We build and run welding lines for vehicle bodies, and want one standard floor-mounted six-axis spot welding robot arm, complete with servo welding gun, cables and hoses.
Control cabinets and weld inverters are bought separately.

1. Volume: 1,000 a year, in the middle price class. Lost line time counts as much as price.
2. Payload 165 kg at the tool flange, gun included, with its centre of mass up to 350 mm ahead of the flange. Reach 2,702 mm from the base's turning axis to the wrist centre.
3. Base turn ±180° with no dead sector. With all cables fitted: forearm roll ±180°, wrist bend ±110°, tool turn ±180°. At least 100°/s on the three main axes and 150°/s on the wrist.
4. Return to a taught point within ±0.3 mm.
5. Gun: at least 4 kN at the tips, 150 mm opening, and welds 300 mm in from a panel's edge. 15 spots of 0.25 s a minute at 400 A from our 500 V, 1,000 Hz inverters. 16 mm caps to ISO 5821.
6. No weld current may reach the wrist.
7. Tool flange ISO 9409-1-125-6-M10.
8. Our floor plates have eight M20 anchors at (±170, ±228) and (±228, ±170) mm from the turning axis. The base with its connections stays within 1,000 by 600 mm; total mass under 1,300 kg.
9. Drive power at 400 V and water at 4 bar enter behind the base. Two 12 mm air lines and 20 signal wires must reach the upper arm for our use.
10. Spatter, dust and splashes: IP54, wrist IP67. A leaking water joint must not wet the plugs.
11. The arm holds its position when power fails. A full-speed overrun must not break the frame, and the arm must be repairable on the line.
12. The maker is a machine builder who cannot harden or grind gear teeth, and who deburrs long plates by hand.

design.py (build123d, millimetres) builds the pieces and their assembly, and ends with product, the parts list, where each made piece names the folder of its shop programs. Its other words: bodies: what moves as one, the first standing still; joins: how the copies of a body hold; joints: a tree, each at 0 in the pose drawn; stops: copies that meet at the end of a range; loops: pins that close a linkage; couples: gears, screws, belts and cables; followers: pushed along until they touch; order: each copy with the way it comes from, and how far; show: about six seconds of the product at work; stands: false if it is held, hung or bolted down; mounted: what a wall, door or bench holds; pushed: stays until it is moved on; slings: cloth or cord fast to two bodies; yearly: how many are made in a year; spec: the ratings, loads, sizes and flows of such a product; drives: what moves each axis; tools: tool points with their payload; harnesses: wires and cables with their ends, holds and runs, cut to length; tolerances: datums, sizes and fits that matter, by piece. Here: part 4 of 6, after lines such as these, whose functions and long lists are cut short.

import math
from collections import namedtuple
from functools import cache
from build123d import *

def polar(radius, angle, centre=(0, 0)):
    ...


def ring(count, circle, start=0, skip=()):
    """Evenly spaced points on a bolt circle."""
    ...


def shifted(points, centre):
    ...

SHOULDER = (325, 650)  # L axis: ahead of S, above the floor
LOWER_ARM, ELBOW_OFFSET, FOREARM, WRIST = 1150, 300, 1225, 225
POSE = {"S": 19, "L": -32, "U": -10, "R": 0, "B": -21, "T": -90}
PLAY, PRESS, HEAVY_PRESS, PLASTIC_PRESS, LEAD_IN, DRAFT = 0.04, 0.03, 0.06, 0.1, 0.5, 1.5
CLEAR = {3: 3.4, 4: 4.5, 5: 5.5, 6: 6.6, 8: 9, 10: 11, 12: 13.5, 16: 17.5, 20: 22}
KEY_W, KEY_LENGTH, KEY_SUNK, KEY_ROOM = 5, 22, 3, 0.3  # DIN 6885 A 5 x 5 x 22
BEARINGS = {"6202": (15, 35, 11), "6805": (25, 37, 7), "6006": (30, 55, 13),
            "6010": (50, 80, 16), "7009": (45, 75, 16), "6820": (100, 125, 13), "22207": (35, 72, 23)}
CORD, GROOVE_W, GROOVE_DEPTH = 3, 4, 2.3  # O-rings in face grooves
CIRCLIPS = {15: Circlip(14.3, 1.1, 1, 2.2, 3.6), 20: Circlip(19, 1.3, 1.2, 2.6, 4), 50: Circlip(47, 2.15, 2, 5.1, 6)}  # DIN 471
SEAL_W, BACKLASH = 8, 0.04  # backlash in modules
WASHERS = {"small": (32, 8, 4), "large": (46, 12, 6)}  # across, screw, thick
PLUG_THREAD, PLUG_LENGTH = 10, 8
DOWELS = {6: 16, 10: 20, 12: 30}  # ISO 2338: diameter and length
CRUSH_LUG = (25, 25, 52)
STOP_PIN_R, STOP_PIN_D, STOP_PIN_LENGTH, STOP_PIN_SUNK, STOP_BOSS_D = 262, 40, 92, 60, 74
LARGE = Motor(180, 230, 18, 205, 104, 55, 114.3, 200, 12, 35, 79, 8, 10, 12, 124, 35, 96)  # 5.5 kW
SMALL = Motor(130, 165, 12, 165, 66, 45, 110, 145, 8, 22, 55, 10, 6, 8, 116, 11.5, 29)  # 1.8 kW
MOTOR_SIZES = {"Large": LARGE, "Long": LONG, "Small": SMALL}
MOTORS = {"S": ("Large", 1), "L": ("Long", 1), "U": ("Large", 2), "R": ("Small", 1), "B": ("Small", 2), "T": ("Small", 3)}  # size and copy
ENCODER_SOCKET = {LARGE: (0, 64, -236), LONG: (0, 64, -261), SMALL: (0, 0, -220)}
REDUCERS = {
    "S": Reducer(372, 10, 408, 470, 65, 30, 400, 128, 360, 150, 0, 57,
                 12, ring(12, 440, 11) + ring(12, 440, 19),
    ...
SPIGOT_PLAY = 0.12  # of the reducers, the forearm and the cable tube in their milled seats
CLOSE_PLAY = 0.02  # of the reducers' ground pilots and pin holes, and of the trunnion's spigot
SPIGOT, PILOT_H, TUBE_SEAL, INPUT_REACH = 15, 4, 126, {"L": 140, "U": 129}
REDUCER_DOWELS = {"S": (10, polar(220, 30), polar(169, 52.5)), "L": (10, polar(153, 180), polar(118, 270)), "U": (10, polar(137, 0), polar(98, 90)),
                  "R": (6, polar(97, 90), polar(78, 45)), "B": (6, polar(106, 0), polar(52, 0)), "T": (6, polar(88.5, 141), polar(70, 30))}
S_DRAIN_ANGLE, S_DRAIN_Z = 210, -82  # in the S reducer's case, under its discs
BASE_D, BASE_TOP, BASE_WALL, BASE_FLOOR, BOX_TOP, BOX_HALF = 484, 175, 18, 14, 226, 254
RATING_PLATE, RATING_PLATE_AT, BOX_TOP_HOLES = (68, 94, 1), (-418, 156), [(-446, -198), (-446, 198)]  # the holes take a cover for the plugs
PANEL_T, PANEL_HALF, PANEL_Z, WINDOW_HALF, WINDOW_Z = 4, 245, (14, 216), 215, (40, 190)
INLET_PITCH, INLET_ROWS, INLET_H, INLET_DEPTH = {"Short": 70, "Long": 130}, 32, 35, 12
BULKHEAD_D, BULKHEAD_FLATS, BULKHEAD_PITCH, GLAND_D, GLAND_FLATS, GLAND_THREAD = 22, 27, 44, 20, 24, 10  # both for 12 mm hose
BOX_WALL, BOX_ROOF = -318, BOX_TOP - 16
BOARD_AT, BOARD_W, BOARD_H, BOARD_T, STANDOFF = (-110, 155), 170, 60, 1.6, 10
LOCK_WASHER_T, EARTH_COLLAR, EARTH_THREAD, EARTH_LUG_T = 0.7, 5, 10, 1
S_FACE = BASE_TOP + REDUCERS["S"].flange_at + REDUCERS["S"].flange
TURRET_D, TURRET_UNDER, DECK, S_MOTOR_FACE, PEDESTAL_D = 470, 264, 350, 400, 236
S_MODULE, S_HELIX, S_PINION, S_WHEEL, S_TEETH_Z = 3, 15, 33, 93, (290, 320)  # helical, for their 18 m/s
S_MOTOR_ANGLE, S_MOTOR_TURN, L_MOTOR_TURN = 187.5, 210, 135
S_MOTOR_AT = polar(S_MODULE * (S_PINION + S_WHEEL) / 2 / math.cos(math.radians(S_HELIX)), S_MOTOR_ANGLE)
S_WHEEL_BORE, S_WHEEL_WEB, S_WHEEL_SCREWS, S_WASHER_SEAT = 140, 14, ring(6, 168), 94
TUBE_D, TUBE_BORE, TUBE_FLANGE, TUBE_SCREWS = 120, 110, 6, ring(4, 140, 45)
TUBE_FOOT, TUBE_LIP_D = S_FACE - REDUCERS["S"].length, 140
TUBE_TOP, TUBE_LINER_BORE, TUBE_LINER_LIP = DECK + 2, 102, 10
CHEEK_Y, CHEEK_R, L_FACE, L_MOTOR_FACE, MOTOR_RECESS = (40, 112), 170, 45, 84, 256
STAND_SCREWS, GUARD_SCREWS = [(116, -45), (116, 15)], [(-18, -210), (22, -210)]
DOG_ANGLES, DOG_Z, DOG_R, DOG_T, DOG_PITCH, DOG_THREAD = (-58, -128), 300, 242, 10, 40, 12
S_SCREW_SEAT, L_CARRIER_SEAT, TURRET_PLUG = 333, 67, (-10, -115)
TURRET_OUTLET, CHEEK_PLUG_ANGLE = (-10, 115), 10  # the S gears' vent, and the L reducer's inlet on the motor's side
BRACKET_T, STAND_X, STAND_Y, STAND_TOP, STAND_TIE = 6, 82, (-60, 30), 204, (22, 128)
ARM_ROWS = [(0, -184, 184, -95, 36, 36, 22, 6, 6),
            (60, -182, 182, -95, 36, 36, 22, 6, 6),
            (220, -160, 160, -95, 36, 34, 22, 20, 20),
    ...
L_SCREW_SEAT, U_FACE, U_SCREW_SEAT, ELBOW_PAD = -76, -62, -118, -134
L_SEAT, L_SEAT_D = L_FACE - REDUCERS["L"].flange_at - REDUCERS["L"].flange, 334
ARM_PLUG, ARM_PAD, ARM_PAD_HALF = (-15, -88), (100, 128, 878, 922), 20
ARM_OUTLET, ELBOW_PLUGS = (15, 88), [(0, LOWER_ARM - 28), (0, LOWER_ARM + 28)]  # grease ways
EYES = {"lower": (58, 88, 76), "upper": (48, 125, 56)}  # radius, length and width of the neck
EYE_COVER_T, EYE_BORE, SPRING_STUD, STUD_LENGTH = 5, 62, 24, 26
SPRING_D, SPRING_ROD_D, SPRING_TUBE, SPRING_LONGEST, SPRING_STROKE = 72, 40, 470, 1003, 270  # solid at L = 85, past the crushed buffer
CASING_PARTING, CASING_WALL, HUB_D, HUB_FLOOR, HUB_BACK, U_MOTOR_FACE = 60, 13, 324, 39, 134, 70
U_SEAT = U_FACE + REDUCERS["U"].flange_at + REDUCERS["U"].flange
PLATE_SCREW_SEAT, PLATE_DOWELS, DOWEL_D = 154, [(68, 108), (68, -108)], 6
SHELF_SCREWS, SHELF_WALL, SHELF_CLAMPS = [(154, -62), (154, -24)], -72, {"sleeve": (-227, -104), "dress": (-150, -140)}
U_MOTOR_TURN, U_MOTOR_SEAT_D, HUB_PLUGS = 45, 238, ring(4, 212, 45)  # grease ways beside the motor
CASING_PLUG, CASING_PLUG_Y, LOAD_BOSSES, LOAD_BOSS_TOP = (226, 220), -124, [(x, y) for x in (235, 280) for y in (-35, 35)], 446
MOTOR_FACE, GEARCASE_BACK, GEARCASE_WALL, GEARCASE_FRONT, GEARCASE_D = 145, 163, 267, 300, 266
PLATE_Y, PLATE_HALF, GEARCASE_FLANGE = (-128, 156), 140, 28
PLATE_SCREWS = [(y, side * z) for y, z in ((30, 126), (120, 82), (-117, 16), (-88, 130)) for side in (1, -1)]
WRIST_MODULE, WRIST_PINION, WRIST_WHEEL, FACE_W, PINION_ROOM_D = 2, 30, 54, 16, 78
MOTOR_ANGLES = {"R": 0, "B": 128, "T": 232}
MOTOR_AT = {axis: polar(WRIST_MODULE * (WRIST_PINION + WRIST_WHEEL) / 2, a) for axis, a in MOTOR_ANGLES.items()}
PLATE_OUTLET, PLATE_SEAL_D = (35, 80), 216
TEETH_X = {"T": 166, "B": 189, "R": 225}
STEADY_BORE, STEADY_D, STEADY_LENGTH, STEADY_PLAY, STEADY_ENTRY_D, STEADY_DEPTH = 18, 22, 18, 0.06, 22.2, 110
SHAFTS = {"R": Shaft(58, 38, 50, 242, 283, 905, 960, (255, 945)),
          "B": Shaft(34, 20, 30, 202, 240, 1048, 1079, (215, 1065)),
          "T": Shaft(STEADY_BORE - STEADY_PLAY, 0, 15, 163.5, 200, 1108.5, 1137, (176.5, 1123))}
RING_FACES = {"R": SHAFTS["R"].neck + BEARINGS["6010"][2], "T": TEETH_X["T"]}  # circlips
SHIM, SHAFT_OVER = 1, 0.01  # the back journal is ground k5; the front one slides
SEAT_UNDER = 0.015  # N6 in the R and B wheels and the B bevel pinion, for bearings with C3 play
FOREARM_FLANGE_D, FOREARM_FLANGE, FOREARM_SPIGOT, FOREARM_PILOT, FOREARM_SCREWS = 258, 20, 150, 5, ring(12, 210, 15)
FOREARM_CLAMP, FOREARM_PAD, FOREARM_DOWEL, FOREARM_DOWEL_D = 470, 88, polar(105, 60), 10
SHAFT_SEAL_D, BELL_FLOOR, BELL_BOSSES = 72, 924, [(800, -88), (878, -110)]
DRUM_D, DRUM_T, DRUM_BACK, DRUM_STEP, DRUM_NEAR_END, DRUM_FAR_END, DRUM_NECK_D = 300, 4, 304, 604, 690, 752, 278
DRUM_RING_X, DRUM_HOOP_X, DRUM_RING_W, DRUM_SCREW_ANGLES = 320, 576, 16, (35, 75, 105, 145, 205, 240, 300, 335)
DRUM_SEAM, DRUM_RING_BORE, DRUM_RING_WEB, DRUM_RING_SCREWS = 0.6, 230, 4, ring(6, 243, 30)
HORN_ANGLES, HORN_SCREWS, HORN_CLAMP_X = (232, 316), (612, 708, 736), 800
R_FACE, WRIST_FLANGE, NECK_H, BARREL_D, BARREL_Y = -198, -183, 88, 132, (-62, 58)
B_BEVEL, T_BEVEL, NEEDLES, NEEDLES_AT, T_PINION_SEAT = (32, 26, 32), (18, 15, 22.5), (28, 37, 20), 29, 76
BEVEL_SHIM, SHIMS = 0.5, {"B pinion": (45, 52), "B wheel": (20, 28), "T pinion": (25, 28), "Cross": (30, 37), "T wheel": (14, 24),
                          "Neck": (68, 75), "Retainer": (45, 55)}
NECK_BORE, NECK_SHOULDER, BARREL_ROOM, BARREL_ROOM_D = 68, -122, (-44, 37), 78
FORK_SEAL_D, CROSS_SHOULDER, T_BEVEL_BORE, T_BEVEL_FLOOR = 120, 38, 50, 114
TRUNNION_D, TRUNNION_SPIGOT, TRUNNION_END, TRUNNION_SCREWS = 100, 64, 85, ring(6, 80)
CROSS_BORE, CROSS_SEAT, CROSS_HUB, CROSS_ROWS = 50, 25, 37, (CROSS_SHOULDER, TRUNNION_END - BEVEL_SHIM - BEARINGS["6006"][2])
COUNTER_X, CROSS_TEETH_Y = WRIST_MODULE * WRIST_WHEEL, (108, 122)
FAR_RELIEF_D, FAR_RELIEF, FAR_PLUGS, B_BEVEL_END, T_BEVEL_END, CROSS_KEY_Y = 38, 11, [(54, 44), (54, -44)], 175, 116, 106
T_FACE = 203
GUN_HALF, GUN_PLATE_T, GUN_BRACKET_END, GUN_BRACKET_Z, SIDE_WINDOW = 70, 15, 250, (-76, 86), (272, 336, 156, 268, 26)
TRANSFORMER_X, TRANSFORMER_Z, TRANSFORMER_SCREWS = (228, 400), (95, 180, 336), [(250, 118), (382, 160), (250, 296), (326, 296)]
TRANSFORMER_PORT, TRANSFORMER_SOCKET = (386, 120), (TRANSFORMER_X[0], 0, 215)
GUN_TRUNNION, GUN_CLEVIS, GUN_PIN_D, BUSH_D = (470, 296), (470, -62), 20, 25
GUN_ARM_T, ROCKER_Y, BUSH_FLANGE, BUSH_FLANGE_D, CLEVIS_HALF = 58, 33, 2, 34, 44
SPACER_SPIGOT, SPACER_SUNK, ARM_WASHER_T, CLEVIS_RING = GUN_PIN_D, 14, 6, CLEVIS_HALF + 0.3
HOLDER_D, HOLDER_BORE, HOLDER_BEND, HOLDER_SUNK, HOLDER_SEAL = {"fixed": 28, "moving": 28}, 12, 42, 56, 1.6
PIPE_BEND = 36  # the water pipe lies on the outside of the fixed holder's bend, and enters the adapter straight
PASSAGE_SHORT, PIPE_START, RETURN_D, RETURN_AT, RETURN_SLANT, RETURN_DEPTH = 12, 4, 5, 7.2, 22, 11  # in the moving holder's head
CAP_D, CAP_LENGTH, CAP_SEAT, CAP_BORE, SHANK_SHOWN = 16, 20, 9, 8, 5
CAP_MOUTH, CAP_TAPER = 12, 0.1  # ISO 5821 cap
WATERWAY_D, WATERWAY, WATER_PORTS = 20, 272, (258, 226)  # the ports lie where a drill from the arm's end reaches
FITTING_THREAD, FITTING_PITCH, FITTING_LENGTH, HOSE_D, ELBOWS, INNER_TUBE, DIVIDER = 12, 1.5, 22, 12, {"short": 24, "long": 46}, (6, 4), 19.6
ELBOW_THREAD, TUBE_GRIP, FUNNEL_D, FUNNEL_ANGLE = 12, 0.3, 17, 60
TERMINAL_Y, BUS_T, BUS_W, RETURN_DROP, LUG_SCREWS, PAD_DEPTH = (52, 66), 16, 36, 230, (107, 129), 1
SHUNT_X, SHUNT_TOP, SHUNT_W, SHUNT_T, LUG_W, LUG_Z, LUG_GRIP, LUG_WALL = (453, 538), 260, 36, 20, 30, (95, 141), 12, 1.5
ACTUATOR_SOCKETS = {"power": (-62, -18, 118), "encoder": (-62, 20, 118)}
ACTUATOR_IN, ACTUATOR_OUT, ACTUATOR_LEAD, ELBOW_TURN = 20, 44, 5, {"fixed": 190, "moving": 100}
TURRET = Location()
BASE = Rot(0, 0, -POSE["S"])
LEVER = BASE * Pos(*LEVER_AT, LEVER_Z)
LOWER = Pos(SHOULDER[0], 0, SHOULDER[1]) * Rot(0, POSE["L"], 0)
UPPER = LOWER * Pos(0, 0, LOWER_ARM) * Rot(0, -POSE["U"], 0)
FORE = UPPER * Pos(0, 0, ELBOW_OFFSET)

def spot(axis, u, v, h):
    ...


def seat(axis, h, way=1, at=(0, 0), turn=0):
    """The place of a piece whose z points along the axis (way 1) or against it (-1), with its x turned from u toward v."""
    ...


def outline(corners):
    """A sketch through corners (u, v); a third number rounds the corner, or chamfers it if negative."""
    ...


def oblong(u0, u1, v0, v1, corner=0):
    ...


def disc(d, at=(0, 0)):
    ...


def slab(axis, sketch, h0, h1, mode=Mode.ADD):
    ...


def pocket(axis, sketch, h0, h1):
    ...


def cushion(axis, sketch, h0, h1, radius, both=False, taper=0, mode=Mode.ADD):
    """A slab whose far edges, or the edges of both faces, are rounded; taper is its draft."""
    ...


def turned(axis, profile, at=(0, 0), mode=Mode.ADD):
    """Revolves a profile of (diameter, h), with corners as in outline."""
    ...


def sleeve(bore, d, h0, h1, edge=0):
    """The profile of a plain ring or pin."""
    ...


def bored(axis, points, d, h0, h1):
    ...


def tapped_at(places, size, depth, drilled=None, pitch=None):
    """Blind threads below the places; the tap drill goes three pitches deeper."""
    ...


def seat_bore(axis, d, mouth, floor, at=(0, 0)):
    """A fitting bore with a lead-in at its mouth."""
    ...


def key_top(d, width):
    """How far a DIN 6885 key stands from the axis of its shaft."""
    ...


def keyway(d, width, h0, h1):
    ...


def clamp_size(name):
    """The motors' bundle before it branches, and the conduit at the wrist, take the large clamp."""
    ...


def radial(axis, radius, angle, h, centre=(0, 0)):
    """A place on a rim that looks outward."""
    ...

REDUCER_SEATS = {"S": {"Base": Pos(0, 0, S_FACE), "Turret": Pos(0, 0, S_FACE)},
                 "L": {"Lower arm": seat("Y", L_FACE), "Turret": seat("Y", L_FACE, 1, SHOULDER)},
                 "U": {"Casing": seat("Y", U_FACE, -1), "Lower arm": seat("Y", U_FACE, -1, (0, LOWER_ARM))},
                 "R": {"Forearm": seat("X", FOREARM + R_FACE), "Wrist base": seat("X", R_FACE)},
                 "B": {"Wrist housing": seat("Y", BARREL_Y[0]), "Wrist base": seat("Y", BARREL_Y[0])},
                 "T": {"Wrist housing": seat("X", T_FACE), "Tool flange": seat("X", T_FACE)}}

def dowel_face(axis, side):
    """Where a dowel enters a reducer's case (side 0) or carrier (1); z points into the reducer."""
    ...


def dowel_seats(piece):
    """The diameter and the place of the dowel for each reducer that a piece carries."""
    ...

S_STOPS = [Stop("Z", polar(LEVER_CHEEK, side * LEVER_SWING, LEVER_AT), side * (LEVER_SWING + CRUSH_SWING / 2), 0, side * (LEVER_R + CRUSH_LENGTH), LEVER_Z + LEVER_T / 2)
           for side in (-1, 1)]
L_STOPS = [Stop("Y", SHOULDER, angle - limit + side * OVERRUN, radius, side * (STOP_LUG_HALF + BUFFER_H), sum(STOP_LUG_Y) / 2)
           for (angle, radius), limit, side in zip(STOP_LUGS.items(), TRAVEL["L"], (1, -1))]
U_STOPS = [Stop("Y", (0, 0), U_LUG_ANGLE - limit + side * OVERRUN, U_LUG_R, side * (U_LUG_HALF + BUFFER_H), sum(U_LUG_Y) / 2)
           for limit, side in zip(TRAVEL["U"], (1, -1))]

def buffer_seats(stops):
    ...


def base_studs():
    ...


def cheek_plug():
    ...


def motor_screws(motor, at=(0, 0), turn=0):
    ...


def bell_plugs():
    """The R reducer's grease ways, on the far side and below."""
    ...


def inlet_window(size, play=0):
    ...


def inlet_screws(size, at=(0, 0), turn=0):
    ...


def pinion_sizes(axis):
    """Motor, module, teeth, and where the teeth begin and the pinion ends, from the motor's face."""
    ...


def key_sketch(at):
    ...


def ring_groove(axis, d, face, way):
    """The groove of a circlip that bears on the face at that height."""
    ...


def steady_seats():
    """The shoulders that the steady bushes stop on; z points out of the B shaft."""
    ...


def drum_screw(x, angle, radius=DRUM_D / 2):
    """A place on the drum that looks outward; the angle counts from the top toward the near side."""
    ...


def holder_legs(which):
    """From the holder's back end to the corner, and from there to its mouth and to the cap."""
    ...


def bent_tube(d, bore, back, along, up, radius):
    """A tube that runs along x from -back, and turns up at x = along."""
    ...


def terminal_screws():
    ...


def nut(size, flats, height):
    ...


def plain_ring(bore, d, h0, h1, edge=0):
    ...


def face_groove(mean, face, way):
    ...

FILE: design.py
def motor_encoder(m):
    x, y, z = ENCODER_SOCKET[m]
    with BuildPart() as encoder:
        turned("Z", [(21, -m.length), (m.cap_d, -m.length), (m.cap_d - 3, -m.length - m.cap, 6), (0, -m.length - m.cap), (0, -m.length - 22), (21, -m.length - 22)])
        if m is not SMALL:
            turned("Z", [(60, -m.length), (m.square - 16, -m.length), (m.square - 18, -m.length - 14, 8), (60, -m.length - 17)])  # brake cover
            slab("Y", disc(16, (x, z)), 30, y)
        else:
            slab("Z", disc(16), -m.length - m.cap, z)
    return encoder.part


def reducer_core(r, gap):
    """The carrier's outline inside the case: the waist between its two main bearings holds the pin ring."""
    d, third = r.core_d + gap, (r.length - r.nose) / 3
    return [(d, -r.nose), (d, -r.nose - third - gap / 2), (d - 8, -r.nose - third - gap / 2), (d - 8, third - r.length + gap / 2),
            (d, third - r.length + gap / 2), (d, -r.length)]


def case_pattern(axis):
    """The case's holes as seen from the output face, which on L looks away from the arm."""
    return [(u, -v if axis == "L" else v) for u, v in REDUCERS[axis].case_holes]


def s_drain():
    return radial("Z", REDUCERS["S"].flange_d / 2, S_DRAIN_ANGLE, S_DRAIN_Z)


def dowel_socket(axis, side):
    d = REDUCER_DOWELS[axis][0]
    add(dowel_face(axis, side) * Solid.extrude(disc(d + CLOSE_PLAY), (0, 0, DOWELS[d] / 2 + 1)), mode=Mode.SUBTRACT)


def reducer_case(axis):
    r = REDUCERS[axis]
    front, back, spigot = -r.flange_at, -r.flange_at - r.flange, r.back_d - SPIGOT_PLAY
    tail = [(spigot, back - SPIGOT, -LEAD_IN), (r.back_d - 14, back - SPIGOT), (r.back_d - 14, -r.length)] \
        if r.length + back > SPIGOT else [(spigot, -r.length, -LEAD_IN)]
    with BuildPart() as case:
        turned("Z", [(r.front_d - SPIGOT_PLAY, -r.nose, -1), (r.front_d - SPIGOT_PLAY, front), (r.flange_d, front, -1), (r.flange_d, back, -1), (spigot, back),
                     *tail, *reducer_core(r, 0.1)[::-1]])
        bored("Z", case_pattern(axis), r.case_screw if axis == "L" else CLEAR[r.case_screw], front, back)
        face_groove(r.back_d + 5, back, 1)
        dowel_socket(axis, 0)
        if axis == "S":
            tapped_at([s_drain()], PLUG_THREAD, 12, drilled=(r.flange_d - r.core_d) / 2 + 5)
    return case.part


def reducer_carrier(axis):
    r = REDUCERS[axis]
    spigot = r.out_d - SPIGOT_PLAY
    with BuildPart() as carrier:
        turned("Z", [(0, 0), (spigot, 0, -LEAD_IN), (spigot, 1 - r.nose), (r.core_d, 1 - r.nose), *reducer_core(r, 0)[1:], (0, -r.length)])
        if r.pilot:
            turned("Z", [(0, 0), (r.pilot - CLOSE_PLAY, 0), (r.pilot - CLOSE_PLAY, PILOT_H, -LEAD_IN), (0, PILOT_H)])
        bored("Z", [(0, 0)], r.bore, PILOT_H, 16 - r.length if axis == "S" else -r.length)
        if axis in "SRBT":
            bored("Z", [(0, 0)], r.bore + 6, -r.length / 2 - 5.05, -r.length / 2 + 5.05)
        if axis == "B":
            bored("Z", r.out_holes, CLEAR[r.out_screw], 0, -r.length)
        else:
            bored("Z", r.out_holes, r.out_screw, 0, -2 * r.out_screw)
        if axis == "S":
            bored("Z", [(0, 0)], TUBE_D, 0, -r.length)
            bored("Z", TUBE_SCREWS, 6, -r.length, 12 - r.length)
            face_groove(TUBE_SEAL, -r.length, 1)
        face_groove(r.out_seal, 0, -1)
        dowel_socket(axis, 1)
    return carrier.part


def reducer_input(axis):
    """The input gear; its teeth, and the planets, cranks and cycloid discs that it drives, are the reducer maker's."""
    r = REDUCERS[axis]
    d, middle = r.bore - 0.1, -r.length / 2
    with BuildPart() as gear:
        turned("Z", sleeve(0, d + 6, middle - 5, middle + 5))
        if axis == "S":
            top = S_TEETH_Z[0] - S_FACE
            turned("Z", [(0, 18 - r.length), (d, 18 - r.length), (d, 3), (190, 3), (190, top), (S_WHEEL_BORE - PLAY, top), (S_WHEEL_BORE - PLAY, top + 8, -LEAD_IN), (0, top + 8)])
            bored("Z", [(0, 0)], TUBE_D + 4, top + 8, -r.length)
            bored("Z", S_WHEEL_SCREWS, 8, top, top - 14)
        elif axis == "R":
            turned("Z", sleeve(0, d, -r.length, -8, LEAD_IN))
            bored("Z", [(0, 0)], SHAFTS["R"].bore, 0, -r.length)
            seat_bore("Z", SHAFTS["R"].journal, -r.length, 34 - r.length)
            keyway(SHAFTS["R"].journal, KEY_W, -r.length, 34 - r.length)
        else:
            stub, start, end = (20, PILOT_H, PILOT_H + 26) if axis == "B" else (14, -r.length, -r.length - 16)
            turned("Z", sleeve(0, d, -r.length, PILOT_H if axis == "B" else -8))
            slab("Z", disc(stub + PRESS), start, end)
            slab("Z", oblong(0, key_top(stub, KEY_W), -KEY_W / 2, KEY_W / 2), start, end)
    return gear.part


def input_gear(reach):
    """The L or U reducer's input gear, bored for the motor's shaft; z counts from the motor's face."""
    m = LARGE
    with BuildPart() as gear:
        turned("Z", [(CLEAR[m.end_screw], m.collar), (50, m.collar, -1), (50, m.reach + 8), (32, m.reach + 12), (32, reach, -1), (CLEAR[m.end_screw], reach)])
        seat_bore("Z", m.shaft, m.collar, m.reach + 2)
        keyway(m.shaft, m.key, m.collar, m.reach + 2)
    return gear.part


def bevel_gap(teeth, h):
    """The section at h of the space between two teeth of a mitre gear; their flanks are the back cone's involutes of 20 degrees."""
    pitch = teeth / math.sqrt(2)  # in modules
    base = pitch * math.cos(math.radians(20))
    roll = lambda r: math.tan(math.acos(base / r)) - math.acos(base / r)

    def point(rise, side):
        angle = side * math.sqrt(2) * ((math.pi / 2 + BACKLASH) / (2 * pitch) - roll(pitch) + roll(max(pitch + rise, base)))
        return Vector(*polar(h * (pitch + rise) / (pitch - rise), math.degrees(angle)), h)

    foot = max(base - pitch, -1)
    flanks = [Edge.make_three_point_arc(*(point(rise, side) for rise in (foot, 0, 1.05))) for side in (1, -1)]
    root = Wire.make_polygon([point(foot, 1), point(-1.25, 0.8), point(-1.25, -0.8), point(foot, -1)], close=False)
    crown = Wire.make_polygon([point(1.05, 1), point(1.5, 0), point(1.05, -1)], close=False)
    return Wire([*flanks, *root.edges(), *crown.edges()])


def bevel_head(bevel, back_d, back, phase=0):
    """A mitre gear with its apex at the origin; on x lies a space, or with a phase of 0.5 a tooth."""
    teeth, toe, heel = bevel
    rim = [(2 * cone * (1 + rise * math.sqrt(2) / teeth), cone * (1 - rise * math.sqrt(2) / teeth)) for cone, rise in ((toe, -2), (toe, 1), (heel, 1), (heel, -1.5))]
    turned("Z", [(0, rim[0][1]), *rim, (back_d, rim[-1][1]), (back_d, back), (0, back)])
    gap = Solid.make_loft([bevel_gap(teeth, toe - 3), bevel_gap(teeth, heel + 3)], ruled=True)
    add([Rot(0, 0, 360 * (k + phase) / teeth) * gap for k in range(teeth)], mode=Mode.SUBTRACT)


def make_b_bevel_pinion():
    with BuildPart() as gear:
        bevel_head(B_BEVEL, SHIMS["B pinion"][1], -NECK_SHOULDER - BEVEL_SHIM, 0.5)
        turned("Z", sleeve(0, BEARINGS["7009"][0], -NECK_SHOULDER - 2, B_BEVEL_END, LEAD_IN))
        bored("Z", [(0, 0)], BEARINGS["6805"][1] - SEAT_UNDER, 0, T_PINION_SEAT + BEARINGS["6805"][2])
        bored("Z", [(0, 0)], SHAFTS["B"].journal, 0, B_BEVEL_END)
        keyway(SHAFTS["B"].journal, KEY_W, B_BEVEL_END - 32, B_BEVEL_END)
    return gear.part


def make_b_bevel_wheel():
    (bore, boss), end = SHIMS["B wheel"], -BARREL_Y[0] - PILOT_H - BEVEL_SHIM
    with BuildPart() as gear:
        bevel_head(B_BEVEL, 36, end - 1)
        slab("Z", disc(boss), B_BEVEL[2], end)  # takes the thrust
        bored("Z", [(0, 0)], bore, 0, end)
        keyway(bore, KEY_W, 0, end)
    return gear.part


def make_t_bevel_pinion():
    """Its neck is the needles' race, and the ball bearing behind it takes the thrust."""
    with BuildPart() as gear:
        bevel_head(T_BEVEL, NEEDLES[0], T_PINION_SEAT - BEVEL_SHIM, 0.5)
        turned("Z", sleeve(0, BEARINGS["6805"][0] + SHAFT_OVER, T_PINION_SEAT - 2, T_BEVEL_END, LEAD_IN))
        seat_bore("Z", SHAFTS["T"].journal, T_BEVEL_END, T_BEVEL_END - 30)
        keyway(SHAFTS["T"].journal, KEY_W, T_BEVEL_END - 30, T_BEVEL_END)
    return gear.part


def make_cross_bevel():
    end = CROSS_TEETH_Y[1] - 1
    with BuildPart() as gear:
        bevel_head(T_BEVEL, CROSS_HUB, CROSS_SHOULDER - BEVEL_SHIM)
        turned("Z", sleeve(0, BEARINGS["6006"][0] + SHAFT_OVER, CROSS_SHOULDER - 2, TRUNNION_END - 1.5, LEAD_IN))
        turned("Z", sleeve(0, CROSS_SEAT, CROSS_SHOULDER, end, LEAD_IN))
        pocket("X", Rot(0, 0, 90) * key_sketch(CROSS_KEY_Y), CROSS_SEAT / 2 - KEY_SUNK, CROSS_SEAT)
        bored("Z", [(0, 0)], 8, end, end - 20)
    return gear.part


def make_t_bevel_wheel():
    bore, end = SHIMS["T wheel"][0], T_FACE - REDUCERS["T"].length - COUNTER_X - BEVEL_SHIM
    with BuildPart() as gear:
        bevel_head(T_BEVEL, 25, end, 0.5)
        bored("Z", [(0, 0)], bore, 0, end)
        keyway(bore, KEY_W, 0, end)
    return gear.part


def make_lock_nut():
    with BuildPart() as part:  # KM9
        turned("Z", [(45, 0), (54, 0), (65, 3), (65, 10), (45, 10)])
        pocket("Z", [Rot(0, 0, a) * oblong(30, 34, -3, 3) for a in range(0, 360, 90)], 0, 10)
    return part.part


def make_spring_cylinder():
    foot, top = EYES["lower"][1], EYES["lower"][1] + SPRING_TUBE
    with BuildPart() as cylinder:
        turned("Z", [(0, foot - STUD_LENGTH), (SPRING_STUD, foot - STUD_LENGTH, -1), (SPRING_STUD, foot), (SPRING_D, foot, -2), (SPRING_D, top, -5),
                     (SPRING_ROD_D + 0.1, top), (SPRING_ROD_D + 0.1, top - 50), (60, top - 50), (60, top - 50 - 30 - SPRING_STROKE), (50, top - 50 - 30 - SPRING_STROKE),
                     (50, foot + 20), (0, foot + 20)])
    return cylinder.part


def make_spring_rod():
    """Rod and piston; z counts from the upper eye."""
    neck = EYES["upper"][1]
    piston = SPRING_LONGEST - EYES["lower"][1] - SPRING_TUBE + 50
    with BuildPart() as rod:
        turned("Z", [(0, neck - STUD_LENGTH), (SPRING_STUD, neck - STUD_LENGTH, -1), (SPRING_STUD, neck), (54, neck, -1), (54, neck + 44, -4), (SPRING_ROD_D, neck + 44),
                     (SPRING_ROD_D, piston), (59.9, piston), (59.9, piston + 30), (0, piston + 30)])
        cushion("X", oblong(-12, 12, neck + 8, neck + 36, 4), -20, -62, 3)  # charging valve
        turned("Z", [(0, neck + 30), (16, neck + 30), (16, neck + 100), (24, neck + 100), (24, neck + 130, 4), (0, neck + 130)], (-50, 0))
    return rod.part


def make_transformer():
    """Mid-frequency transformer with its rectifier, two secondary terminals and two water ports."""
    (back, front), (low, step, top) = TRANSFORMER_X, TRANSFORMER_Z
    with BuildPart() as unit:
        slab("Y", outline([(back, low, 4), (front, low), (front, step, 8), (350, step, 8), (350, top - 26), (324, top), (back, top, 8)]), -GUN_HALF, GUN_HALF)
        for side in (1, -1):
            slab("Y", oblong(front - 1, SHUNT_X[0] + LUG_W / 2, *LUG_Z) - [disc(8, point) for point in terminal_screws()], *(side * y for y in TERMINAL_Y))
            bored("Y", TRANSFORMER_SCREWS, 10, side * GUN_HALF, side * (GUN_HALF - 18))
        bored("Y", [TRANSFORMER_PORT], FITTING_THREAD, -GUN_HALF, GUN_HALF)
    return unit.part


def make_actuator_body():
    """Hollow-shaft servo motor, trunnion block and rod guide; the origin is the middle of the trunnions."""
    half = ROCKER_Y - BUSH_FLANGE - 0.1
    with BuildPart() as body:
        cushion("Z", oblong(-48, 48, -48, 48, -12), 50, 214, 2, both=True)
        slab("Z", oblong(-36, 36, -half, half, -6), -30, 51)
        slab("Y", disc(GUN_PIN_D), -ROCKER_Y - GUN_PLATE_T, ROCKER_Y + GUN_PLATE_T)
        turned("Z", sleeve(0, 58, -262, -29, 2))
        turned("Z", [(0, -262), (36.1, -262), (36.1, -188 - ACTUATOR_OUT), (46, -188 - ACTUATOR_OUT), (46, ACTUATOR_IN - 138),
                     (24, ACTUATOR_IN - 138), (24, 70), (64, 70), (64, 190), (20.1, 190), (20.1, 214), (0, 214)], mode=Mode.SUBTRACT)
        for (x, y, z), d in zip(ACTUATOR_SOCKETS.values(), (21, 16)):
            slab("X", disc(d, (y, z)), -40, x)
    return body.part


def make_actuator_encoder():
    with BuildPart() as cap:
        cushion("Z", oblong(-82, 40, -52, 52, 5), 214, 326, 3)
        for x in (-48, 6):  # the cover's screws
            turned("Y", [(0, -51), (11, -51), (11, -55, 2.5), (0, -55)], (x, 254))
            pocket("Y", outline(shifted(ring(6, 4.6), (x, 254))), -55, -53)
    return cap.part


def make_actuator_screw():
    with BuildPart() as rotor:
        turned("Z", [(0, -250), (20, -250), (20, 70.05), (62, 70.05), (62, 189.95), (20, 189.95), (20, 212), (0, 212)])
    return rotor.part


def make_actuator_rod():
    eye, half = GUN_CLEVIS[1] - GUN_TRUNNION[1], GUN_ARM_T / 2 + BUSH_FLANGE + 0.2
    with BuildPart() as rod:
        turned("Z", [(0, eye + 50), (36, eye + 50), (36, -188), (45.9, -188), (45.9, -138), (20.1, -138), (20.1, -296), (0, -296)])
        slab("Y", outline([(-20, eye - 20, 18), (20, eye - 20, 18), (20, eye + 56), (-20, eye + 56)]), -CLEVIS_HALF, CLEVIS_HALF)
        pocket("Y", oblong(-30, 30, eye - 30, eye + 42), -half, half)
        bored("Y", [(0, eye)], GUN_PIN_D, -CLEVIS_HALF, CLEVIS_HALF)
    return rod.part


def make_shunt():
    """A U of copper braid between two pressed lugs."""
    (rear, front), t = SHUNT_X, SHUNT_T / 2
    bow = (front - rear) / 2
    with BuildPart() as shunt:
        slab("Y", outline([(rear - t, LUG_Z[1]), (rear - t, SHUNT_TOP, bow + t), (front + t, SHUNT_TOP, bow + t), (front + t, LUG_Z[1]), (front - t, LUG_Z[1]),
                           (front - t, SHUNT_TOP - 2 * t, bow - t), (rear + t, SHUNT_TOP - 2 * t, bow - t), (rear + t, LUG_Z[1])]), -LUG_WALL, LUG_WALL - SHUNT_W)
    return shunt.part


def make_shunt_lug():
    with BuildPart() as lug:
        slab("Y", oblong(-LUG_W / 2, LUG_W / 2, LUG_Z[0], LUG_Z[1] + LUG_GRIP, 3), 0, -SHUNT_W)
        pocket("Z", oblong(-SHUNT_T / 2, SHUNT_T / 2, LUG_WALL - SHUNT_W, -LUG_WALL), LUG_Z[1], LUG_Z[1] + LUG_GRIP)
        bored("Y", [(0, z) for z in LUG_SCREWS], CLEAR[8], 0, -SHUNT_W)
    return lug.part


def make_electrode_cap():
    with BuildPart() as cap:
        turned("Z", [(CAP_MOUTH, 0), (CAP_D, 0), (CAP_D, CAP_LENGTH, 5), (0, CAP_LENGTH), (0, CAP_SEAT + 2), (CAP_MOUTH - CAP_TAPER * CAP_SEAT, CAP_SEAT)])
    return cap.part


PIPE_BACK = sum(WATER_PORTS) / 2 + DIVIDER / 2 - HOLDER_SUNK


def make_fixed_water_pipe():
    along, _, cap = holder_legs("fixed")
    return bent_tube(*INNER_TUBE, PIPE_BACK, along, cap + CAP_SEAT - 3, PIPE_BEND)


def make_moving_water_pipe():
    return plain_ring(*INNER_TUBE[::-1], -PIPE_BACK, holder_legs("moving")[0] - PIPE_START)


def make_cap_water_pipe():
    return plain_ring(*INNER_TUBE[::-1], PIPE_START, holder_legs("moving")[2] + CAP_SEAT - 3)


def make_hose_fitting():
    with BuildPart() as fitting:
        turned("Z", [(0, -8), (FITTING_THREAD, -8), (FITTING_THREAD, 0), (16, 0), (16, FITTING_LENGTH, -1), (0, FITTING_LENGTH)])
        slab("Z", outline(ring(6, 19.5)), 0, 8)
        bored("Z", [(0, 0)], 8, -8, FITTING_LENGTH)
    return fitting.part


def hose_elbow(height):
    """Its mouth looks along x."""
    with BuildPart() as elbow:
        turned("Z", [(0, -ELBOW_THREAD), (FITTING_THREAD, -ELBOW_THREAD), (FITTING_THREAD, 0), (19, 0), (19, height + 11, 3), (0, height + 11)])
        slab("X", disc(16, (0, height)), 0, FITTING_LENGTH)
        bored("Z", [(0, 0)], 8.5, -ELBOW_THREAD, height + 5)
        bored("X", [(0, height)], 8, 0, FITTING_LENGTH)
    return elbow.part


def inlet_socket(size):
    """A heavy-duty bulkhead housing with its insert; z points out of the panel."""
    half = INLET_PITCH[size] / 2 + 5
    with BuildPart() as socket:
        slab("Z", oblong(-half, half, -21.5, 21.5, 4), 0, 4)
        slab("Z", inlet_window(size, 1), -INLET_DEPTH, 28)
        pocket("Z", inlet_window(size, 4), 28, 14)
        bored("Z", inlet_screws(size), CLEAR[4], 0, 4)
    return socket.part


def make_bulkhead_fitting():
    with BuildPart() as fitting:
        turned("Z", sleeve(0, BULKHEAD_D, -FITTING_LENGTH, FITTING_LENGTH, 1))
        add(nut(BULKHEAD_D, BULKHEAD_FLATS, 7))
        bored("Z", [(0, 0)], 8, -FITTING_LENGTH, FITTING_LENGTH)  # the clear way; collets and seals lie round it
    return fitting.part


def make_hose_gland():
    with BuildPart() as gland:
        turned("Z", [(HOSE_D, -GLAND_THREAD), (GLAND_D, -GLAND_THREAD, -1), (GLAND_D, 9), (GLAND_FLATS - 1, 9), (GLAND_FLATS - 1, 22, 4), (HOSE_D, 22)])
        add([nut(GLAND_D, GLAND_FLATS, 5), Pos(0, 0, 9) * nut(GLAND_D, GLAND_FLATS, 8)])
    return gland.part


def circlip(d):
    """It bears at z = 0, and its gap lies on y."""
    c, gap = CIRCLIPS[d], 2.2
    radius, side = (c.groove_d + c.lug) / 2 - 0.1, gap + c.lug / 2 - 0.2
    eyes = [(sign * side, math.sqrt(radius ** 2 - side ** 2)) for sign in (1, -1)]
    with BuildPart() as clip:
        slab("Z", disc(c.groove_d + 1.6 * c.back, (0, -0.2 * c.back)) + [disc(c.lug, eye) for eye in eyes], 0, -c.thick)
        pocket("Z", disc(c.groove_d) + oblong(-gap, gap, 0, d), 0, -c.thick)
        bored("Z", eyes, c.lug / 2, 0, -c.thick)
    return clip.part


def make_clevis_pin():
    with BuildPart() as pin:
        turned("Z", sleeve(0, GUN_PIN_D + SHAFT_OVER, -CLEVIS_HALF - 4, CLEVIS_HALF + 4, LEAD_IN))
        for side in (1, -1):
            ring_groove("Z", GUN_PIN_D, side * CLEVIS_RING, side)
    return pin.part


def make_lock_washer():
    with BuildPart() as washer:
        slab("Z", disc(11) - disc(6.4), 0, LOCK_WASHER_T)
        bored("Z", ring(12, 11), 1.5, 0, LOCK_WASHER_T)
    return washer.part


def make_earth_stud():
    with BuildPart() as stud:
        slab("Z", outline(ring(6, 13)), 0, EARTH_COLLAR)
        slab("Z", disc(6), -EARTH_THREAD, EARTH_COLLAR + EARTH_THREAD)
    return stud.part


def make_standoff():
    with BuildPart() as standoff:
        slab("Z", outline(ring(6, 6.3)), 0, STANDOFF)
        slab("Z", disc(3), 0, -PANEL_T)
        bored("Z", [(0, 0)], 3, STANDOFF, 3)
    return standoff.part


# ================================================================ Places, bodies and joins, in the order of assembly
PLACES, BODIES, JOINS, CLAMPED, SOCKETS = {}, {"base": []}, [], {}, {}
X, Y, Z = Vector(1, 0, 0), Vector(0, 1, 0), Vector(0, 0, 1)


def at(frame, x=0, y=0, z=0):
    return list((frame * Pos(x, y, z)).position)


def way(frame, *direction):
    return list(((frame * Pos(Vector(*direction))).position - frame.position).normalized())


def fit(piece, body, *places, on=None, join="press"):
    """Gives copies of a piece their places and their body, joins them to the copy on, and returns their names."""
    first = len(PLACES.setdefault(piece, [])) + 1
    names = [f"{piece}-{first + k}" for k in range(len(places))]
    PLACES[piece] += places
    BODIES.setdefault(body, []).extend(names)
    JOINS.extend([name, on, join] for name in names if on)
    return names


def put(names, frame=None, *moves):
    """A step of the order: the moves lead from the place outward."""
    if frame is None:
        return {"put": names}
    if len(moves) == 1:
        return {"put": names, "from": way(frame, moves[0]), "travel": moves[0].length}
    return {"put": names, "path": [list(Vector(way(frame, move)) * move.length) for move in moves]}


def drop(piece, body, place, travel, **joined):
    """Puts one copy in along its own z."""
    return put(fit(piece, body, place, **joined), place, Z * travel)


def screws(size, length, body, frame, axis, points, h, side, painted=False):
    """Cap screws whose heads bear at h, on that side; those that show on the arm are painted with it."""
    places = [frame * seat(axis, h, side, point) for point in points]
    return put(fit(f"{'Painted screw' if painted else 'Screw'} M{size}x{length}", body, *places), places[0], Z * (length + 70))


def bench(name, steps, frame, *moves):
    """A group that is built aside, and then put in."""
    return [{"group": name, "steps": steps}, put([f"@{name}"], frame, *moves)]


def bearing(number, place, travel, shaft, housing):
    """Both rings, each pressed to its (body, copy)."""
    rings = [fit(f"Bearing {number} {side}", body, place, on=copy)[0] for side, (body, copy) in (("inner", shaft), ("outer", housing))]
    return put(rings, place, Z * travel)


def face_seal(mean, body, face, cord=CORD, depth=GROOVE_DEPTH):
    """An O-ring in the groove of a face that looks along z."""
    return drop(f"O-ring {mean - cord:g}", body, face * Pos(0, 0, cord / 2 - depth), 160)


def clocking_pin(piece, body, frame, d, face, centre):
    """Presses a diamond pin into a face, with its relief toward the pilot or the round dowel that centres the joint."""
    toward = (face.inverse() * centre).position
    place = frame * face * Rot(0, 0, math.degrees(math.atan2(toward.Y, toward.X))) * Pos(0, 0, -DOWELS[d] / 2)
    return drop(f"Diamond pin {d}x{DOWELS[d]}", body, place, 30, on=f"{piece}-1")


def pins(piece, body, frame, *axes):
    """A link's pins for these reducers."""
    return [clocking_pin(piece, body, frame, *dowel_seats(piece)[axis], REDUCER_SEATS[axis][piece]) for axis in axes]


def buffers(body, frame, stops):
    return [drop("Large buffer", body, frame * place, 20) for place in buffer_seats(stops)]


def earth_stud(face, travel):
    """On a spot that is masked from the paint, over a toothed washer."""
    return [drop("Lock washer", "base", face, travel), drop("Earth stud", "base", face * Pos(0, 0, LOCK_WASHER_T), travel)]


def earth_nut(face, travel):
    return drop("Nut M6", "base", face * Pos(0, 0, LOCK_WASHER_T + EARTH_COLLAR + EARTH_LUG_T), travel)


def through_wall(piece, lock_nut, body, faces, wall):
    """Unions or glands, and their nuts behind the wall."""
    return [put(fit(piece, body, *faces), faces[0], Z * 40), put(fit(lock_nut, body, *(face * seat("Z", -wall, -1) for face in faces)), faces[0], Z * -40)]


def reducer(axis, place, case, carrier, gear=None, case_turn=0, gear_turn=0):
    r = REDUCERS[axis]
    names = fit(f"{axis} reducer case", case, place * Rot(0, 0, case_turn)) + fit(f"{axis} reducer carrier", carrier, place)
    return [put(names + (fit(f"{axis} reducer input", gear, place * Rot(0, 0, gear_turn)) if gear else [])),
            face_seal(r.back_d + 5, case, place * seat("Z", -r.flange_at - r.flange, -1)), face_seal(r.out_seal, carrier, place)]


def meshing(line, wheel, pinion):
    """How far a pinion is turned to mesh, along that line, with a wheel that has a tooth at 0."""
    return line + 180 + (180 + line * wheel) / pinion


def motor(axis, body, place, gear, gear_end, end_screw, spin=0):
    """A servo motor gets its gear on the bench, and is then screwed on."""
    size = MOTORS[axis][0]
    m, shaft, turning = MOTOR_SIZES[size], place * Rot(0, 0, spin), f"{axis} motor"
    steps = [put([name for part in ("stator", "brake", "encoder") for name in fit(f"{size} motor {part}", body, place)]
                 + fit(f"{size} motor rotor", turning, shaft)),
             face_seal(m.seal, body, place), drop(gear, turning, shaft, 100)]
    if axis not in "LU":
        steps.append(drop(f"{size} end washer", turning, shaft * Pos(0, 0, gear_end), 20))
        gear_end += WASHERS[size.lower()][2]
    steps.append(screws(m.end_screw, end_screw, turning, shaft, "Z", [(0, 0)], gear_end, 1))
    group, lowered = bench(f"{axis} motor", steps, place, Z * -220)
    if axis == "S":  # it is turned as it goes down, along its pinion's helix
        lowered.update(lead=-round(math.pi * S_MODULE * S_PINION / math.sin(math.radians(S_HELIX))), at=at(place))
    return [group, lowered, screws(m.screw, 22 if m is SMALL else 35, body, place, "Z", motor_screws(m), -m.flange, -1)]


MOTOR_PLACES = {"S": seat("Z", S_MOTOR_FACE, -1, S_MOTOR_AT, S_MOTOR_TURN), "L": seat("Y", L_MOTOR_FACE, -1, SHOULDER, L_MOTOR_TURN),
                "U": UPPER * seat("Y", U_MOTOR_FACE, -1, turn=U_MOTOR_TURN),
                **{axis: FORE * seat("X", MOTOR_FACE, 1, MOTOR_AT[axis], turn) for axis, turn in (("R", 90), ("B", 90), ("T", 90))}}

def swivel_steps():
    s = REDUCERS["S"]
    dogs = [Rot(0, 0, angle) * seat("X", DOG_R, 1, (0, DOG_Z)) for angle in DOG_ANGLES]
    flank = BASE * Pos(0, -BOX_HALF) * Rot(-DRAFT, 0, 0)
    return [
        put(fit("Base", "base", BASE)), put(fit("Rating plate", "base", flank * Pos(spot("Y", *RATING_PLATE_AT, 0)), on="Base-1", join="glue"), flank, Y * -20),
        *(step for stud in base_studs() for step in earth_stud(BASE * seat("X", BOX_WALL, -1, stud), 180)),
        *(step for lug in buffer_seats(S_STOPS) for step in (put(fit("Crush sleeve", "base", BASE * lug), BASE, Z * 60),
                                                             screws(8, 130, "base", BASE * lug, "Z", [(0, 0)], -CRUSH_LUG[2], -1, painted=True))),
        *pins("Base", "base", BASE, "S"),
        *bench("S reducer", [
            put(fit("S reducer case", "base", BASE * Pos(0, 0, S_FACE)) + fit("S reducer carrier", "turret", Pos(0, 0, S_FACE))
                + fit("S reducer input", "S gear", Pos(0, 0, S_FACE))),
            face_seal(s.back_d + 5, "base", seat("Z", BASE_TOP, -1)), face_seal(s.out_seal, "turret", seat("Z", S_FACE)),
            face_seal(TUBE_SEAL, "turret", seat("Z", TUBE_FOOT, -1)),
            drop("Centre gear", "S gear", Pos(0, 0, S_TEETH_Z[0]), 60),
            screws(8, 25, "S gear", TURRET, "Z", S_WHEEL_SCREWS, S_TEETH_Z[0] + S_WHEEL_WEB, 1),
            drop("Cable tube", "turret", Pos(0, 0, TUBE_FOOT), -240),
            screws(6, 16, "turret", TURRET, "Z", TUBE_SCREWS, TUBE_FOOT - TUBE_FLANGE, -1)], TURRET, Z * 150),
        screws(12, 50, "base", BASE, "Z", s.case_holes, BASE_TOP + s.flange, 1, painted=True),
        drop("Grease plug", "base", BASE * Pos(0, 0, S_FACE) * s_drain(), 30),
        drop("Stop lever", "stop lever", LEVER, 50), drop("Lever pivot", "base", LEVER, 90, on="Base-1"),
        *bench("turret", [
            put(fit("Turret", "turret", TURRET)), *pins("Turret", "turret", TURRET, "S", "L"), *buffers("turret", TURRET, L_STOPS),
            drop("Stop pin", "turret", seat("Z", TURRET_UNDER, -1, (STOP_PIN_R, 0)), 60, on="Turret-1")], TURRET, Z * 150),
        screws(16, 90, "turret", TURRET, "Z", s.out_holes, S_SCREW_SEAT, 1),
        drop("Tube seal", "turret", seat("Z", DECK - 1, -1), -40, on="Turret-1"),
        drop("Tube liner", "turret", Pos(0, 0, TUBE_TOP), 240, on="Cable tube-1"), drop("Grease plug", "turret", cheek_plug(), 30),
        *motor("S", "turret", MOTOR_PLACES["S"], "S pinion", S_WASHER_SEAT, 45, S_MOTOR_TURN - meshing(S_MOTOR_ANGLE, S_WHEEL, S_PINION)),
        *(step for dog in dogs for step in (drop("Limit dog", "turret", dog, 30), screws(8, 20, "turret", dog, "Z", ring(2, DOG_PITCH), DOG_T, 1))),
        drop("Grease plug", "turret", seat("Z", DECK, 1, TURRET_PLUG), 30), drop("Flush plug", "turret", seat("Z", DECK, 1, TURRET_OUTLET), 30),
        drop("Cable stand", "turret", Pos(0, 0, DECK), 40),
        screws(8, 16, "turret", TURRET, "Z", STAND_SCREWS, DECK + BRACKET_T, 1)]


def shoulder_steps():
    l = REDUCERS["L"]
    place = seat("Y", L_FACE, 1, SHOULDER)
    return [
        *bench("L reducer", [
            put(fit("L reducer case", "lower arm", LOWER * seat("Y", L_FACE)) + fit("L reducer carrier", "turret", place)),
            face_seal(l.back_d + 5, "lower arm", LOWER * seat("Y", L_SEAT, -1)), face_seal(l.out_seal, "turret", place)], TURRET, Y * -200),
        screws(16, 50, "turret", TURRET, "Y", shifted(l.out_holes, SHOULDER), L_CARRIER_SEAT, 1),
        *bench("lower arm", [put(fit("Lower arm", "lower arm", LOWER)), *pins("Lower arm", "lower arm", LOWER, "L", "U")], LOWER, Y * -250),
        screws(12, 80, "lower arm", LOWER, "Y", l.case_holes, L_SCREW_SEAT, -1, painted=True),
        *motor("L", "turret", MOTOR_PLACES["L"], "L reducer input", INPUT_REACH["L"], 80),
        drop("Grease plug", "lower arm", LOWER * seat("Y", ARM_ROWS[0][3], -1, ARM_PLUG), 30),
        drop("Flush plug", "lower arm", LOWER * seat("Y", ARM_ROWS[0][3], -1, ARM_OUTLET), 30),
        *(drop("Flush plug", "lower arm", LOWER * seat("Y", ELBOW_PAD, -1, point), 30) for point in ELBOW_PLUGS)]


def elbow_steps():
    u = REDUCERS["U"]
    return [
        *bench("casing", [
            put(fit("Casing", "upper arm", UPPER)), *pins("Casing", "upper arm", UPPER, "U"), *buffers("upper arm", UPPER, U_STOPS),
            *bench("U reducer", reducer("U", LOWER * seat("Y", U_FACE, -1, (0, LOWER_ARM)), "upper arm", "lower arm", case_turn=POSE["U"]), UPPER, Y * -100),
            screws(12, 45, "upper arm", UPPER, "Y", u.case_holes, U_SEAT - u.flange, -1, painted=True)], UPPER, Y * 100),
        screws(10, 75, "lower arm", LOWER, "Y", shifted(u.out_holes, (0, LOWER_ARM)), U_SCREW_SEAT, -1, painted=True),
        *(drop("Flush plug", "upper arm", UPPER * seat("Y", U_MOTOR_FACE, 1, point), 90) for point in HUB_PLUGS),
        *motor("U", "upper arm", MOTOR_PLACES["U"], "U reducer input", INPUT_REACH["U"], 70),
        drop("Grease plug", "upper arm", UPPER * seat("Y", CASING_PLUG_Y, -1, CASING_PLUG), 30)]


def forearm_steps():
    def along(x):
        return FORE * seat("X", x)

    def shaft(axis):
        return put(fit(f"{axis} shaft", f"{axis} shaft", FORE), FORE, X * 1000)

    def key(axis, end):
        s = SHAFTS[axis]
        names = fit("Key", f"{axis} shaft", FORE * Pos(s.keys[end], s.journal / 2 - KEY_SUNK), on=f"{axis} shaft-1")
        return put(names, FORE, Y * 8, X * (60 if end else -120))

    def wheel(axis):
        return drop(f"{axis} wheel", f"{axis} shaft", along(TEETH_X[axis]), -150, on=f"{axis} shaft-1")

    r_shaft, t_bearing = ("R shaft", "R shaft-1"), SHAFTS["T"].shoulder - BEARINGS["6202"][2]
    return [
        drop("Shaft seal", "upper arm", FORE * seat("X", GEARCASE_FRONT - FOREARM_PILOT - 1, -1), -40, on="Casing-1"),
        clocking_pin("Casing", "upper arm", FORE, FOREARM_DOWEL_D, seat("X", GEARCASE_FRONT, 1, FOREARM_DOWEL), seat("X", GEARCASE_FRONT)),
        put(fit("Forearm", "upper arm", FORE), FORE, X * 60), *pins("Forearm", "upper arm", FORE, "R"),
        *(screws(10, 40, "upper arm", FORE, "X", FOREARM_SCREWS[k:k + 3], DRUM_RING_X, 1) for k in range(0, len(FOREARM_SCREWS), 3)),
        put(fit("Drum ring", "upper arm", FORE * Pos(DRUM_RING_X)), FORE, X * 700),
        screws(6, 16, "upper arm", FORE, "X", DRUM_RING_SCREWS, DRUM_RING_X + DRUM_RING_WEB, 1),
        drop("Shaft seal", "upper arm", along(SHAFTS["R"].neck - SEAL_W - 1), 80, on="Forearm-1"),
        bearing("6010", along(GEARCASE_WALL), -150, r_shaft, ("upper arm", "Casing-1")),
        shaft("R"), bearing("6010", along(SHAFTS["R"].neck), 100, r_shaft, ("upper arm", "Forearm-1")),
        drop("Circlip 50", "R shaft", FORE * seat("X", RING_FACES["R"], -1), -80, on="R shaft-1", join="snap"),
        key("R", 0), key("R", 1), wheel("R"),
        bearing("6006", along(SHAFTS["B"].shoulder - BEARINGS["6006"][2]), -100, ("B shaft", "B shaft-1"), ("R shaft", "R wheel-1")),
        *bench("B shaft", [put(fit("B shaft", "B shaft", FORE)),
                           *(drop("Steady bush", "B shaft", FORE * place, STEADY_DEPTH + 20, on="B shaft-1") for place in steady_seats())], FORE, X * 1000),
        key("B", 0), key("B", 1), wheel("B"),
        bearing("6202", along(t_bearing), -60, ("T shaft", "T shaft-1"), ("B shaft", "B wheel-1")),
        shaft("T"), drop("Shim", "T shaft", along(t_bearing - SHIM), -60), key("T", 0), key("T", 1), wheel("T"),
        drop("Circlip 15", "T shaft", along(RING_FACES["T"]) * Rot(0, 0, -90), -60, on="T shaft-1", join="snap"),
        drop("Dowel 6x16", "upper arm", FORE * seat("X", GEARCASE_BACK - DOWELS[DOWEL_D] / 2, 1, PLATE_DOWELS[0]), -40, on="Casing-1"),
        clocking_pin("Casing", "upper arm", FORE, DOWEL_D, *(seat("X", GEARCASE_BACK, -1, point) for point in PLATE_DOWELS[::-1])),
        *bench("motor plate", [
            put(fit("Motor plate", "upper arm", FORE)), put(fit("Motor plate seal", "upper arm", FORE), FORE, X * 20),
            drop("Flush plug", "upper arm", FORE * seat("X", MOTOR_FACE, -1, PLATE_OUTLET), 30), drop("Elbow bracket", "upper arm", FORE, -30),
            screws(8, 16, "upper arm", FORE, "Z", SHELF_SCREWS, -PLATE_HALF - BRACKET_T, -1)], FORE, X * -30, Z * 30, X * -400),
        screws(8, 20, "upper arm", FORE, "X", PLATE_SCREWS, PLATE_SCREW_SEAT, -1),
        *(step for axis, length in (("R", 60), ("B", 25), ("T", 20))
          for step in motor(axis, "upper arm", MOTOR_PLACES[axis], f"{axis} pinion", pinion_sizes(axis)[4], length,
                            meshing(MOTOR_ANGLES[axis], WRIST_WHEEL, WRIST_PINION) - 90)),
        drop("Grease plug", "upper arm", FORE * seat("Y", BELL_BOSSES[1][1], -1, (BELL_BOSSES[1][0], 0)), 30),
        *(drop("Flush plug", "upper arm", FORE * place, 30) for place in bell_plugs()),
        *drum_steps(True)]


def drum_steps(near):
    """A shell with its screws; the hoop goes in with the first."""
    angles = [a for a in DRUM_SCREW_ANGLES if (a < 180) == near]
    row = lambda x: [drop("Button screw", "upper arm", FORE * drum_screw(x + DRUM_RING_W / 2, a), 20) for a in angles]
    if near:
        return [put(fit("Drum hoop", "upper arm", FORE * Pos(DRUM_HOOP_X)), FORE, X * 600),
                put(fit("Near drum shell", "upper arm", FORE), FORE, Y * -200), *row(DRUM_RING_X), *row(DRUM_HOOP_X)]
    steps = [put(fit("Far drum shell", "upper arm", FORE))]
    for angle in HORN_ANGLES:
        plate = FORE * drum_screw(0, angle)
        steps += [drop("Horn plate", "upper arm", plate, 30),
                  *(drop("Button screw", "upper arm", plate * seat("Z", -DRUM_T - 0.16, -1, (x, 0)), 30) for x in HORN_SCREWS),
                  saddle(f"horn {angle}", clamp_size("horn"), "upper arm", plate * Pos(HORN_CLAMP_X, 0, BRACKET_T)), *clamp(f"horn {angle}")]
    return [*bench("far shell", steps, FORE, Y * 250), *row(DRUM_RING_X), *row(DRUM_HOOP_X)]
